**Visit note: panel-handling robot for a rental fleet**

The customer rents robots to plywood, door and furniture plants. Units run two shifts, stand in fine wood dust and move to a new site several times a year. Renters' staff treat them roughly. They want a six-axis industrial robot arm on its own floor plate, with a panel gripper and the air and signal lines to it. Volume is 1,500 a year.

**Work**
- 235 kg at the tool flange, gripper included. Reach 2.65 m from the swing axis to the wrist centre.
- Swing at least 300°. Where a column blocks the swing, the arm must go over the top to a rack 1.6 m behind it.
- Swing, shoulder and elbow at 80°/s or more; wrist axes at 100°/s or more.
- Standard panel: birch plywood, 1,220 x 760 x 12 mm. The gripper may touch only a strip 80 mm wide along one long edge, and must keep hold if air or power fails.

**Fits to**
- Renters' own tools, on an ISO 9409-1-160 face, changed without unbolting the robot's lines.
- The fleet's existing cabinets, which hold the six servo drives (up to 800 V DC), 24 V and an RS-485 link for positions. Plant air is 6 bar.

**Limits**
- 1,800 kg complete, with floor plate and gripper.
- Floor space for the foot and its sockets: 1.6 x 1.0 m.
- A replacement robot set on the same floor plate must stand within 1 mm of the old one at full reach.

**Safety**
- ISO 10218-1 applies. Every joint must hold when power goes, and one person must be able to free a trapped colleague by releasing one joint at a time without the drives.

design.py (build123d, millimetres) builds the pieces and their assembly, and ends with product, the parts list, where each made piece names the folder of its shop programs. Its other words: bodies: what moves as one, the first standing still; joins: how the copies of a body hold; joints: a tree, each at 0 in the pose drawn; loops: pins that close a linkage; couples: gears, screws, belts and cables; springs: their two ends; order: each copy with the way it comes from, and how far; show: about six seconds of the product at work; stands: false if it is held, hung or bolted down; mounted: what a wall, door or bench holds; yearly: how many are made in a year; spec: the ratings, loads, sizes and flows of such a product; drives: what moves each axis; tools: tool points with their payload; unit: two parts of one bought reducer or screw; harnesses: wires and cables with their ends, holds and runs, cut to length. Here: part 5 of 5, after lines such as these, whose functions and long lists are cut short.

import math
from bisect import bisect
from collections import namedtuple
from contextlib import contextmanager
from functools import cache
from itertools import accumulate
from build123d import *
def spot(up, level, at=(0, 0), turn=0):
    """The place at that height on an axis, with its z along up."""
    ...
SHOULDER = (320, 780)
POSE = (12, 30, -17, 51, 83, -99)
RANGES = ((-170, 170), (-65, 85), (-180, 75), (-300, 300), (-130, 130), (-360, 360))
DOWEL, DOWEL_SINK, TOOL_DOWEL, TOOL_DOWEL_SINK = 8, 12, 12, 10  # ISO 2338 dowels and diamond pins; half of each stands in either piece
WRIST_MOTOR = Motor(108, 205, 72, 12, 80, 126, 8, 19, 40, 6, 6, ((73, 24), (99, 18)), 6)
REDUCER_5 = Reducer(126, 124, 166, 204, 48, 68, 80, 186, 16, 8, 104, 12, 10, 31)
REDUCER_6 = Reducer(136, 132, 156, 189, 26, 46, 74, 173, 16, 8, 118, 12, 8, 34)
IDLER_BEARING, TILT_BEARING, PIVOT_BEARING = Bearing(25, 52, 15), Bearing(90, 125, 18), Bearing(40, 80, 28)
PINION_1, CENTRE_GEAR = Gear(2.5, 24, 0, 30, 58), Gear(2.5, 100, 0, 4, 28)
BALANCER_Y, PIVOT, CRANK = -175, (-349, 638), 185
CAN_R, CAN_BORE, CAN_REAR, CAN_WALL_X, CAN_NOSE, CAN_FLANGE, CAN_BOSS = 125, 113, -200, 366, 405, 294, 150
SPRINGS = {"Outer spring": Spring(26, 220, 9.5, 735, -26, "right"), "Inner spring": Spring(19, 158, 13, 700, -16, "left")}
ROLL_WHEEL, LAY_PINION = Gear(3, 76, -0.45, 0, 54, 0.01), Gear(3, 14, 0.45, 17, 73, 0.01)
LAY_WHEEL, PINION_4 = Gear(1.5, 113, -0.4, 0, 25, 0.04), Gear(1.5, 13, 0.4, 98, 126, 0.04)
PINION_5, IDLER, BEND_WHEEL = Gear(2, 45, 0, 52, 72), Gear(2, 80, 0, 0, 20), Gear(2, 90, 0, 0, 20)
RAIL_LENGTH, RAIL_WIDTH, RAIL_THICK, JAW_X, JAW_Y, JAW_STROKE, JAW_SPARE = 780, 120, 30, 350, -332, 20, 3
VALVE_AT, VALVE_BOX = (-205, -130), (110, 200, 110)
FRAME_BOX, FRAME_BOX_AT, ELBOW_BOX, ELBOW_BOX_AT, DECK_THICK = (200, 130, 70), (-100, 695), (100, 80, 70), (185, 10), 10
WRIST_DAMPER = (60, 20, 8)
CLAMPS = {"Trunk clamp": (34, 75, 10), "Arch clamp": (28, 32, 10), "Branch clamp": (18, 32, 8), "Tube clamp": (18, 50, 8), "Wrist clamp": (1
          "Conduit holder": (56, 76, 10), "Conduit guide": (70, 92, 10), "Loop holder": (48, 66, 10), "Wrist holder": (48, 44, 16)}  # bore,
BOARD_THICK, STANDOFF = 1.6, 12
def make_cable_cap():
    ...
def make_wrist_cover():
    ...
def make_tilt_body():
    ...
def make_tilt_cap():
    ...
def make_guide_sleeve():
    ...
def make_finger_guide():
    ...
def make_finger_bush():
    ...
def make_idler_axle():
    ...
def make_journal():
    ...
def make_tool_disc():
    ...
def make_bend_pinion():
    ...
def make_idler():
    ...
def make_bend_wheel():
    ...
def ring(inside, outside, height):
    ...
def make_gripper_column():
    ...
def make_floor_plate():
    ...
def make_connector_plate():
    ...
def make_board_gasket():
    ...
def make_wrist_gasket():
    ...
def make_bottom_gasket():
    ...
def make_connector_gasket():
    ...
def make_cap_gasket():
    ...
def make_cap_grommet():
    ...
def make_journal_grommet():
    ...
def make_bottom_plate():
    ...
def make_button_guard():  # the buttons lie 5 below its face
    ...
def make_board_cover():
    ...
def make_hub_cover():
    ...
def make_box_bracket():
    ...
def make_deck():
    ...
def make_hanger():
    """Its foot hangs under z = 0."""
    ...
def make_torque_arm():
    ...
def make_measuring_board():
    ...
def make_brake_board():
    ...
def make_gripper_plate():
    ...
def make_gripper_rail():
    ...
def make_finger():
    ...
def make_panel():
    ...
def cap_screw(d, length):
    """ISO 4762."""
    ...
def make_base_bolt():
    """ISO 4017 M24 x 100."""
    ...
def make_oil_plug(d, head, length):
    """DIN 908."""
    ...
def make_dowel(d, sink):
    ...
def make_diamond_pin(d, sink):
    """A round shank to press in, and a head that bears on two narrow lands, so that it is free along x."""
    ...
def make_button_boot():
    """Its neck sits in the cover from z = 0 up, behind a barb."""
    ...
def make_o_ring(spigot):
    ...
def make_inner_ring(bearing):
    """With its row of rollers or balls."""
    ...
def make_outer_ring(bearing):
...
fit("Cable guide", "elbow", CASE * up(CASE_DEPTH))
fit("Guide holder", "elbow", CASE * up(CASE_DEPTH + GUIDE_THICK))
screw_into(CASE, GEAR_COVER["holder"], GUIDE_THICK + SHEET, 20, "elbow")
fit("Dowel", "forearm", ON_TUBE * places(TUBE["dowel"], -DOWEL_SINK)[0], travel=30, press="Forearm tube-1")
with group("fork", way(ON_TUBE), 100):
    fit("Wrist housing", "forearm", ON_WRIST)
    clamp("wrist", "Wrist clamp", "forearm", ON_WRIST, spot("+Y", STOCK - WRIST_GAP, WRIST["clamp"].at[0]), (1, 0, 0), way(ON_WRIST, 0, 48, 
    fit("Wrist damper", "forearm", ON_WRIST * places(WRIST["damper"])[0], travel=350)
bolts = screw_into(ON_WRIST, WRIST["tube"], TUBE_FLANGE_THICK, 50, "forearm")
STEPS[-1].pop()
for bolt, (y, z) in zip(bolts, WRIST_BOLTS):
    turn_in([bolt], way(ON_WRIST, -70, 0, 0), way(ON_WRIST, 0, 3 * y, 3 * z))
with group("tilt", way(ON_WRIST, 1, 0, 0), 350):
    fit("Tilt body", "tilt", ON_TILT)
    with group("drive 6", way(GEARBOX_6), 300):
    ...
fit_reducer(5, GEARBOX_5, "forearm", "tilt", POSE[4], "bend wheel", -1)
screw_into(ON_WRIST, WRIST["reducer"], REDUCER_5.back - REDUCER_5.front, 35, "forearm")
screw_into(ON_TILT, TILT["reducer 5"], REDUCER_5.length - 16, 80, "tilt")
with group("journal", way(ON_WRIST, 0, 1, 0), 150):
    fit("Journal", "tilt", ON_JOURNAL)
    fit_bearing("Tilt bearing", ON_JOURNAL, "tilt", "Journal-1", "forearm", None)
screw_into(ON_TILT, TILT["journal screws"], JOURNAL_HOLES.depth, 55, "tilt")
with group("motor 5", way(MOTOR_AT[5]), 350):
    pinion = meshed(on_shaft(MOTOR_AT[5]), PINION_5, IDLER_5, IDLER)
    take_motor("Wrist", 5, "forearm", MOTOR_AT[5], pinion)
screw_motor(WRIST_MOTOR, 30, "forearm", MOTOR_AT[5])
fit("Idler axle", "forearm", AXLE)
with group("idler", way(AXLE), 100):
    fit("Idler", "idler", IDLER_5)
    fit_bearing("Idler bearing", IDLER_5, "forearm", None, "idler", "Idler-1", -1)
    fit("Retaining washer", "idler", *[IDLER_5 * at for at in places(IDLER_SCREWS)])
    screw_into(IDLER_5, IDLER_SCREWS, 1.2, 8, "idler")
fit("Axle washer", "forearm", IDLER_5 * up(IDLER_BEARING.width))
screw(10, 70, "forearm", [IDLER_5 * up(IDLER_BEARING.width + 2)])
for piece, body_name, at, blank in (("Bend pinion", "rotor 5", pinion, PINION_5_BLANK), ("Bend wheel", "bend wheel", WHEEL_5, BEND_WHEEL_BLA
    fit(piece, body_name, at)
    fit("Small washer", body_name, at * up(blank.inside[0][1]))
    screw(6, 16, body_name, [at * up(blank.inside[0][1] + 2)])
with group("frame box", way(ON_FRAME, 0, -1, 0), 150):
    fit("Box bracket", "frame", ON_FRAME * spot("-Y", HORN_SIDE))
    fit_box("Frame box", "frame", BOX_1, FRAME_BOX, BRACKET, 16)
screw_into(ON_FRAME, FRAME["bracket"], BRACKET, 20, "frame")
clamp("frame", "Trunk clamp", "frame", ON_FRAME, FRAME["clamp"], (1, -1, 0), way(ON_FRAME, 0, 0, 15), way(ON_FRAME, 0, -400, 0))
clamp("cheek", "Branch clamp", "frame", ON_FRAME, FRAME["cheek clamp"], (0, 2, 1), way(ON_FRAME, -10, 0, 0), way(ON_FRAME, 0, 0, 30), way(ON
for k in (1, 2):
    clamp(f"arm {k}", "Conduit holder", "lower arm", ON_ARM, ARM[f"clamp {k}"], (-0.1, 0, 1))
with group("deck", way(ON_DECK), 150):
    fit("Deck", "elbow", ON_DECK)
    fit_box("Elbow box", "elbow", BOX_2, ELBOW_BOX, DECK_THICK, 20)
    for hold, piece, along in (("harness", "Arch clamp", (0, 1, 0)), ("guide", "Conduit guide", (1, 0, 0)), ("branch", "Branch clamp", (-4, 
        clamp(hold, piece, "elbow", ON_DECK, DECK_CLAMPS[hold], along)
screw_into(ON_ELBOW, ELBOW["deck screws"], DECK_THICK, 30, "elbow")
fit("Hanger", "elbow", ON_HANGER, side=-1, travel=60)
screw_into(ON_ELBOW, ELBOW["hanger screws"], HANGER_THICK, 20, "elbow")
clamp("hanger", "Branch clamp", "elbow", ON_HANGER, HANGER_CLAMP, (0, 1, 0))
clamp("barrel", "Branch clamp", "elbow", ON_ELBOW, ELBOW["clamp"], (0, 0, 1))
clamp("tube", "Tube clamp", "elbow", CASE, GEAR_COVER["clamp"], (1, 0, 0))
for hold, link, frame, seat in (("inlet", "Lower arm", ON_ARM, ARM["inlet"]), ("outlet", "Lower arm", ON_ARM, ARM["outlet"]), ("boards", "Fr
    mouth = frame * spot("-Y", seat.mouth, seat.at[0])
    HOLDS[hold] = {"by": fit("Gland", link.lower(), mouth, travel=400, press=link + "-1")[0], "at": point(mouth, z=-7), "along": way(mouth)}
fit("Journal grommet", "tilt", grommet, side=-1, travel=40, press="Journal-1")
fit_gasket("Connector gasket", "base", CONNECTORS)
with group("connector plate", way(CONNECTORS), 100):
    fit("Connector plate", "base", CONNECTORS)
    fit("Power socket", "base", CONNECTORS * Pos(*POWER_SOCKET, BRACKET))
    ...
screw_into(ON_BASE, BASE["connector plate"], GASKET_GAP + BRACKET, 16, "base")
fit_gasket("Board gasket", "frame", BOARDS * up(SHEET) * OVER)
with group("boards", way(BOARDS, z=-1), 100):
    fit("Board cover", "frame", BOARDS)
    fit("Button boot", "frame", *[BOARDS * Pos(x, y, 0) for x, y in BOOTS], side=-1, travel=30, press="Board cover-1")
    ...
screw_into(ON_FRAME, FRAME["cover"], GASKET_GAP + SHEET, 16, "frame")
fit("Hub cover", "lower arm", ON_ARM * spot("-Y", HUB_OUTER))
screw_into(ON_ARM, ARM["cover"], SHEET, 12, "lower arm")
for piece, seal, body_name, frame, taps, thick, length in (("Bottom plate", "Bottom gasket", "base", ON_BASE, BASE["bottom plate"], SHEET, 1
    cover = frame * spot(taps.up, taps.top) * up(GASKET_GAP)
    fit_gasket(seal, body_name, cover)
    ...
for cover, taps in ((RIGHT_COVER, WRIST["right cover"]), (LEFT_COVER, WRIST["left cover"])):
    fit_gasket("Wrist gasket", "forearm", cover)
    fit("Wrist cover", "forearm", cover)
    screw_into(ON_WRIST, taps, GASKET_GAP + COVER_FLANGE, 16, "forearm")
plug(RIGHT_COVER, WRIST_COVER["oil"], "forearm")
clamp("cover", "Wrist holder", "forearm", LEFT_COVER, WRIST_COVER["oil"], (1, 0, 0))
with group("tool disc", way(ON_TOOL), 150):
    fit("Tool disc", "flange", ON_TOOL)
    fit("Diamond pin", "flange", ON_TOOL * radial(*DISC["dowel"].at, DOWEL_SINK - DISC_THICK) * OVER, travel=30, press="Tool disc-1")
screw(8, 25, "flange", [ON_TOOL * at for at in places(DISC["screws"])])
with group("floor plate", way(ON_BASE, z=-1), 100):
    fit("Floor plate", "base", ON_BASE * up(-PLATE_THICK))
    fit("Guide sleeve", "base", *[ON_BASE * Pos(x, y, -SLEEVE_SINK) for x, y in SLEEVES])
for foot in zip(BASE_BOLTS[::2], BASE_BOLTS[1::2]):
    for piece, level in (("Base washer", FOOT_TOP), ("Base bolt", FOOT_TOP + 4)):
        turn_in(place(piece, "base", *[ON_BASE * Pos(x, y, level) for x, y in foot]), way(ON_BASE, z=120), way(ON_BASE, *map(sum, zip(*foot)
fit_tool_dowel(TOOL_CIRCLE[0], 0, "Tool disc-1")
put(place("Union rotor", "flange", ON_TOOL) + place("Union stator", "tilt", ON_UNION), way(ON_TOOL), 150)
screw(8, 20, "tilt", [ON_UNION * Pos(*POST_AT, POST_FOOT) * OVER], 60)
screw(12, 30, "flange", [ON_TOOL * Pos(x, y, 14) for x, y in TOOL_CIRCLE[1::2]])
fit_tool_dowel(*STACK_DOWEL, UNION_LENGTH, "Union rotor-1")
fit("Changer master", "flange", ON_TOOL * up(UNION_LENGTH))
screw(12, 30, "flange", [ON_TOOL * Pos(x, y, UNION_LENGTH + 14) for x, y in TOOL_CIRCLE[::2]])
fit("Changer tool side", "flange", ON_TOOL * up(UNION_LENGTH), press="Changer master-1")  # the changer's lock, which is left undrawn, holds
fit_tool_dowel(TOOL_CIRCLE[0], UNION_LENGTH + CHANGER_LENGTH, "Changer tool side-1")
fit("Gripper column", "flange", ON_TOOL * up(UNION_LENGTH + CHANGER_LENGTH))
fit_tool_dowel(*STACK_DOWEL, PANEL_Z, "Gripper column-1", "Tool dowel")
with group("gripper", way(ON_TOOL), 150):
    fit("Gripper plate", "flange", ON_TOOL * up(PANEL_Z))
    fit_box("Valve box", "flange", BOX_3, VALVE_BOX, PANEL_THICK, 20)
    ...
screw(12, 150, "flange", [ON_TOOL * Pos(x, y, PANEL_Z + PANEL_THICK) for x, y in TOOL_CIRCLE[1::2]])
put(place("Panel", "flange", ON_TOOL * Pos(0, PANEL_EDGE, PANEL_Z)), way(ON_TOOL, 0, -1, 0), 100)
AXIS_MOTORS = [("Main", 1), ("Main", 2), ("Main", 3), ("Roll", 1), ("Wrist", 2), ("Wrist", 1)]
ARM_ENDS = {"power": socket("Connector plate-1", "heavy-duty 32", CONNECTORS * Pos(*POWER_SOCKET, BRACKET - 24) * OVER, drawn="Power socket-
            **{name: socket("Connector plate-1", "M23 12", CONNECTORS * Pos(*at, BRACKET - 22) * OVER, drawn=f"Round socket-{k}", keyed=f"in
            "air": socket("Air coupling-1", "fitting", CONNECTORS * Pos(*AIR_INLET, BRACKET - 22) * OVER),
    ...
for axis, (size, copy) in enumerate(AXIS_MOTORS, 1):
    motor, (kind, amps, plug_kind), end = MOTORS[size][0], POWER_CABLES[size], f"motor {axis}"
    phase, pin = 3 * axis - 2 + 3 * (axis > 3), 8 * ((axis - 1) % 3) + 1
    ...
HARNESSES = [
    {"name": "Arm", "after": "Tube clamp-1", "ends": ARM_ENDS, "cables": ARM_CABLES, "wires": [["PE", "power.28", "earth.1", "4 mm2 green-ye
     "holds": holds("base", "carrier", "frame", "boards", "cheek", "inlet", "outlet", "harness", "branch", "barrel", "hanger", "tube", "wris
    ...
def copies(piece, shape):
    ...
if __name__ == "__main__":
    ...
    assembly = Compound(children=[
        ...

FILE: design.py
        *copies("Wrist damper", make_damper(*WRIST_DAMPER)),  # Wrist damper
        *copies("Screw M12x50", cap_screw(12, 50)),  # Screw M12x50
        *copies("Tilt body", make_tilt_body()),  # Tilt body
        *copies("Reducer 6 case", make_reducer_case(REDUCER_6)),  # Reducer 6 case
        *copies("Reducer 6 bearing", make_main_bearing(REDUCER_6)),  # Reducer 6 bearing
        *copies("Reducer 6 carrier", make_reducer_carrier(REDUCER_6)),  # Reducer 6 carrier
        *copies("Reducer 6 O-ring", make_o_ring(REDUCER_6.body)),  # Reducer 6 O-ring
        *copies("Small oil plug", make_oil_plug(10, 14, 8)),  # Small oil plug
        *copies("Wrist motor case", make_motor_case(WRIST_MOTOR)),  # Wrist motor case
        *copies("Wrist motor stator", make_motor_stator(WRIST_MOTOR)),  # Wrist motor stator
        *copies("Wrist motor brake", make_motor_brake(WRIST_MOTOR)),  # Wrist motor brake
        *copies("Wrist motor resolver", make_motor_resolver(WRIST_MOTOR)),  # Wrist motor resolver
        *copies("Wrist motor bearing", make_motor_bearing(WRIST_MOTOR)),  # Wrist motor bearing
        *copies("Wrist motor O-ring", make_o_ring(WRIST_MOTOR.spigot)),  # Wrist motor O-ring
        *copies("Wrist motor rotor", make_motor_rotor(WRIST_MOTOR)),  # Wrist motor rotor
        *copies("Reducer 6 input", make_input_gear(WRIST_MOTOR, 56)),  # Reducer 6 input
        *copies("Screw M6x25", cap_screw(6, 25)),  # Screw M6x25
        *copies("Screw M8x35", cap_screw(8, 35)),  # Screw M8x35
        *copies("Torque arm", make_torque_arm()),  # Torque arm
        *copies("Screw M8x40", cap_screw(8, 40)),  # Screw M8x40
        *copies("Tilt cap", make_tilt_cap()),  # Tilt cap
        *copies("Screw M5x16", cap_screw(5, 16)),  # Screw M5x16
        *copies("Reducer 5 case", make_reducer_case(REDUCER_5)),  # Reducer 5 case
        *copies("Reducer 5 bearing", make_main_bearing(REDUCER_5)),  # Reducer 5 bearing
        *copies("Reducer 5 carrier", make_reducer_carrier(REDUCER_5)),  # Reducer 5 carrier
        *copies("Reducer 5 input", make_input_shaft()),  # Reducer 5 input
        *copies("Reducer 5 O-ring", make_o_ring(REDUCER_5.body)),  # Reducer 5 O-ring
        *copies("Screw M10x80", cap_screw(10, 80)),  # Screw M10x80

        *copies("Journal", make_journal()),  # Journal
        *copies("Tilt bearing inner", make_inner_ring(TILT_BEARING)),  # Tilt bearing inner
        *copies("Tilt bearing outer", make_outer_ring(TILT_BEARING)),  # Tilt bearing outer
        *copies("Screw M8x55", cap_screw(8, 55)),  # Screw M8x55
        *copies("Idler axle", make_idler_axle()),  # Idler axle
        *copies("Idler", make_idler()),  # Idler
        *copies("Idler bearing inner", make_inner_ring(IDLER_BEARING)),  # Idler bearing inner
        *copies("Idler bearing outer", make_outer_ring(IDLER_BEARING)),  # Idler bearing outer
        *copies("Retaining washer", ring(5.3, 15, 1.2)),  # Retaining washer
        *copies("Screw M5x8", cap_screw(5, 8)),  # Screw M5x8
        *copies("Axle washer", ring(10.5, 30, 2)),  # Axle washer
        *copies("Screw M10x70", cap_screw(10, 70)),  # Screw M10x70
        *copies("Bend pinion", make_bend_pinion()),  # Bend pinion
        *copies("Small washer", ring(6.4, 26, 2)),  # Small washer
        *copies("Screw M6x16", cap_screw(6, 16)),  # Screw M6x16
        *copies("Bend wheel", make_bend_wheel()),  # Bend wheel
        *copies("Box bracket", make_box_bracket()),  # Box bracket
        *copies("Frame box", make_enclosure(FRAME_BOX, FRAME_SOCKETS)),  # Frame box
        *copies("Branch clamp", make_clamp(*CLAMPS["Branch clamp"])),  # Branch clamp
        *copies("Conduit holder", make_clamp(*CLAMPS["Conduit holder"])),  # Conduit holder
        *copies("Deck", make_deck()),  # Deck
        *copies("Elbow box", make_enclosure(ELBOW_BOX, ELBOW_SOCKETS)),  # Elbow box
        *copies("Screw M6x20", cap_screw(6, 20)),  # Screw M6x20
        *copies("Arch clamp", make_clamp(*CLAMPS["Arch clamp"])),  # Arch clamp
        *copies("Conduit guide", make_clamp(*CLAMPS["Conduit guide"])),  # Conduit guide
        *copies("Loop holder", make_clamp(*CLAMPS["Loop holder"])),  # Loop holder
        *copies("Screw M12x30", cap_screw(12, 30)),  # Screw M12x30
        *copies("Hanger", make_hanger()),  # Hanger
        *copies("Tube clamp", make_clamp(*CLAMPS["Tube clamp"])),  # Tube clamp
        *copies("Gland", make_gland()),  # Gland
        *copies("Journal grommet", make_journal_grommet()),  # Journal grommet
        *copies("Connector gasket", make_connector_gasket()),  # Connector gasket
        *copies("Connector plate", make_connector_plate()),  # Connector plate
        *copies("Power socket", make_power_socket()),  # Power socket
        *copies("Screw M4x8", cap_screw(4, 8)),  # Screw M4x8
        *copies("Round socket", make_round_socket()),  # Round socket
        *copies("Air coupling", make_coupling()),  # Air coupling
        *copies("Oil coupling", make_coupling()),  # Oil coupling
        *copies("Socket nut", make_socket_nut()),  # Socket nut
        *copies("Board gasket", make_board_gasket()),  # Board gasket
        *copies("Board cover", make_board_cover()),  # Board cover
        *copies("Button boot", make_button_boot()),  # Button boot
        *copies("Standoff", ring(3, 4.2, STANDOFF)),  # Standoff
        *copies("Measuring board", make_measuring_board()),  # Measuring board
        *copies("Brake board", make_brake_board()),  # Brake board
        *copies("Battery", make_battery()),  # Battery
        *copies("Screw M3x8", cap_screw(3, 8)),  # Screw M3x8
        *copies("Button guard", make_button_guard()),  # Button guard
        *copies("Screw M3x12", cap_screw(3, 12)),  # Screw M3x12
        *copies("Hub cover", make_hub_cover()),  # Hub cover
        *copies("Bottom gasket", make_bottom_gasket()),  # Bottom gasket
        *copies("Bottom plate", make_bottom_plate()),  # Bottom plate
        *copies("Cap gasket", make_cap_gasket()),  # Cap gasket
        *copies("Cap grommet", make_cap_grommet()),  # Cap grommet
        *copies("Cable cap", make_cable_cap()),  # Cable cap
        *copies("Wrist gasket", make_wrist_gasket()),  # Wrist gasket
        *copies("Wrist cover", make_wrist_cover()),  # Wrist cover
        *copies("Wrist holder", make_clamp(*CLAMPS["Wrist holder"])),  # Wrist holder
        *copies("Tool disc", make_tool_disc()),  # Tool disc
        *copies("Floor plate", make_floor_plate()),  # Floor plate
        *copies("Guide sleeve", make_guide_sleeve()),  # Guide sleeve
        *copies("Base washer", ring(25, 44, 4)),  # Base washer
        *copies("Base bolt", make_base_bolt()),  # Base bolt
        *copies("Tool diamond pin", make_diamond_pin(TOOL_DOWEL, TOOL_DOWEL_SINK)),  # Tool diamond pin
        *copies("Tool dowel", make_dowel(TOOL_DOWEL, TOOL_DOWEL_SINK)),  # Tool dowel
        *copies("Union rotor", make_union_rotor()),  # Union rotor
        *copies("Union stator", make_union_stator()),  # Union stator
        *copies("Changer master", make_changer_master()),  # Changer master
        *copies("Changer tool side", make_changer_tool_side()),  # Changer tool side
        *copies("Gripper column", make_gripper_column()),  # Gripper column
        *copies("Gripper plate", make_gripper_plate()),  # Gripper plate
        *copies("Valve box", make_enclosure(VALVE_BOX, VALVE_SOCKETS)),  # Valve box
        *copies("Gripper rail", make_gripper_rail()),  # Gripper rail
        *copies("Cylinder", make_cylinder()),  # Cylinder
        *copies("Cylinder rod", make_cylinder_rod()),  # Cylinder rod
        *copies("Screw M6x70", cap_screw(6, 70)),  # Screw M6x70
        *copies("Finger bush", make_finger_bush()),  # Finger bush
        *copies("Finger", make_finger()),  # Finger
        *copies("Finger guide", make_finger_guide()),  # Finger guide
        *copies("Screw M12x150", cap_screw(12, 150)),  # Screw M12x150
        *copies("Panel", make_panel()),  # Panel
    ])


def hinge(name, on, moves, at, travel=None):
    return {"name": name, "type": "hinge", "on": on, "moves": moves, "at": point(at), "axis": way(at), **({"range": travel} if travel else {})}


def gear_pair(follower, driver, wheel, pinion, between):
    return {"follows": follower, "drive": driver, "ratio": -wheel.teeth / pinion.teeth, "between": between}


LINKS = ["base", "frame", "lower arm", "elbow", "forearm", "tilt", "flange"]
BODIES = {name: [] for name in LINKS}
for piece, where in PLACES.items():
    for k, (body_name, _) in enumerate(where, 1):
        BODIES.setdefault(body_name, []).append(f"{piece}-{k}")
AXES = [GEARBOX_1 * up(-60), GEARBOX_2 * OVER * up(70), GEARBOX_3 * up(-70), ON_TUBE, GEARBOX_5 * up(-40), GEARBOX_6 * up(-40)]
EYE_NEAREST = math.dist(PIVOT, SHOULDER) - CRANK
# Rated and peak N m, degrees a second. The balancer adds up to 6800 N m to axis 2.
DRIVES = [(4900, 11400, 100), (7000, 17500, 90), (4900, 12250, 90), (1320, 2600, 170), (1320, 3000, 120), (780, 1900, 190)]

product = {
    "name": "Six-axis industrial robot, 235 kg, 2.65 m, with panel gripper",
    "yearly": 1500,
    "pieces": PIECES,
    "bodies": BODIES,
    "joins": JOINS,
    "joints": [*[hinge(f"axis {k + 1}", LINKS[k], LINKS[k + 1], at, [limit - POSE[k] for limit in RANGES[k]]) for k, at in enumerate(AXES)],
               *[hinge(f"rotor {k}", on, f"rotor {k}", MOTOR_AT[k] * up(60)) for k, on in enumerate(("frame", "frame", "elbow", "elbow", "forearm", "tilt"), 1)],
               hinge("centre gear", "frame", "centre gear", GEARBOX_1 * up(-40)),
               hinge("layshaft", "elbow", "layshaft", LAY * up(60) * OVER),
               hinge("idler", "forearm", "idler", IDLER_5 * up(12) * OVER),
               hinge("bend wheel", "forearm", "bend wheel", GEARBOX_5 * up(-40)),
               hinge("balancer swing", "frame", "balancer", ON_BALANCER * spot("+Y", 0), [-6, 26]),
               {"name": "balancer stroke", "type": "slide", "on": "balancer", "moves": "rod", "at": point(ON_BALANCER, CAN_NOSE), "axis": way(ON_BALANCER, 1, 0, 0), "range": [EYE_NEAREST - EYE_X - 0.5, EYE_NEAREST - EYE_X + 194.5]},
               # without a panel the fingers close JAW_SPARE further
               *[{"name": f"finger {k}", "type": "slide", "on": "flange", "moves": f"finger {k}", "at": point(at), "axis": way(at, z=-1), "range": [0, JAW_STROKE - JAW_SPARE]} for k, at in enumerate(CYLINDERS, 1)]],
    "loops": [{"between": ["rod", "lower arm"], "at": point(ON_BALANCER, EYE_X), "axis": way(ON_BALANCER, 0, 1, 0)}],
    "couples": [*[{"follows": follower, "drive": f"axis {k}", "ratio": sense * REDUCERS[k][2], "between": [f"Reducer {k} input-1", f"Reducer {k} carrier-1"], "unit": True}
                  for k, follower, sense in ((1, "centre gear", 1), (2, "rotor 2", 1), (3, "rotor 3", 1), (5, "bend wheel", 1), (6, "rotor 6", -1))],
                gear_pair("rotor 1", "centre gear", CENTRE_GEAR, PINION_1, ["Swing pinion-1", "Reducer 1 input-1"]),
                gear_pair("layshaft", "axis 4", ROLL_WHEEL, LAY_PINION, ["Layshaft-1", "Roll wheel-1"]),
                gear_pair("rotor 4", "layshaft", LAY_WHEEL, PINION_4, ["Roll pinion-1", "Lay wheel-1"]),
                gear_pair("idler", "bend wheel", BEND_WHEEL, IDLER, ["Idler-1", "Bend wheel-1"]),
                gear_pair("rotor 5", "idler", IDLER, PINION_5, ["Bend pinion-1", "Idler-1"])],
    "springs": [{"copy": name + "-1", "from": ["rod", point(ON_BALANCER, PISTON_X + spring.seat)], "to": ["balancer", point(ON_BALANCER, CAN_WALL_X)]} for name, spring in SPRINGS.items()],
    "drives": [*[{"joint": f"axis {k}", "by": [f"{size} motor stator-{copy}", f"{size} motor rotor-{copy}"], "rated": rated, "peak": peak, "speed": speed, "brake": True}
                 for k, ((size, copy), (rated, peak, speed)) in enumerate(zip(AXIS_MOTORS, DRIVES), 1)],
               *[{"joint": f"finger {k}", "by": [f"Cylinder-{k}", f"Cylinder rod-{k}"], "rated": 950, "peak": 950, "speed": 100} for k in (1, 2)]],
    "tools": [{"on": "Tool disc-1", "at": point(ON_TOOL), "payload_kg": 235}],
    "harnesses": HARNESSES,
    "order": STEPS[0],
    "show": [{"move": {"axis 2": -25, "axis 3": -5}, "seconds": 1},
             {"move": {"axis 1": 75, "axis 4": -51, "axis 5": -10, "axis 6": 99}, "seconds": 1.4},
             {"move": {"axis 2": 15, "axis 3": 27, "axis 5": -48}, "seconds": 1.2},
             {"move": {"axis 1": -100, "axis 2": -35, "axis 3": 0, "axis 5": 0, "axis 6": 190}, "seconds": 2},
             {"move": {f"axis {k}": 0 for k in range(1, 7)}, "seconds": 1.4}],
    "stands": False,
    "mounted": ["Floor plate-1"],
    "spec": {"grams": 1630000,  # the arm's 1300 kg, and as estimated: floor plate 270, dress pack and gripper 60
             "mates": [["Tool disc-1", "PCD 160"]]},
}
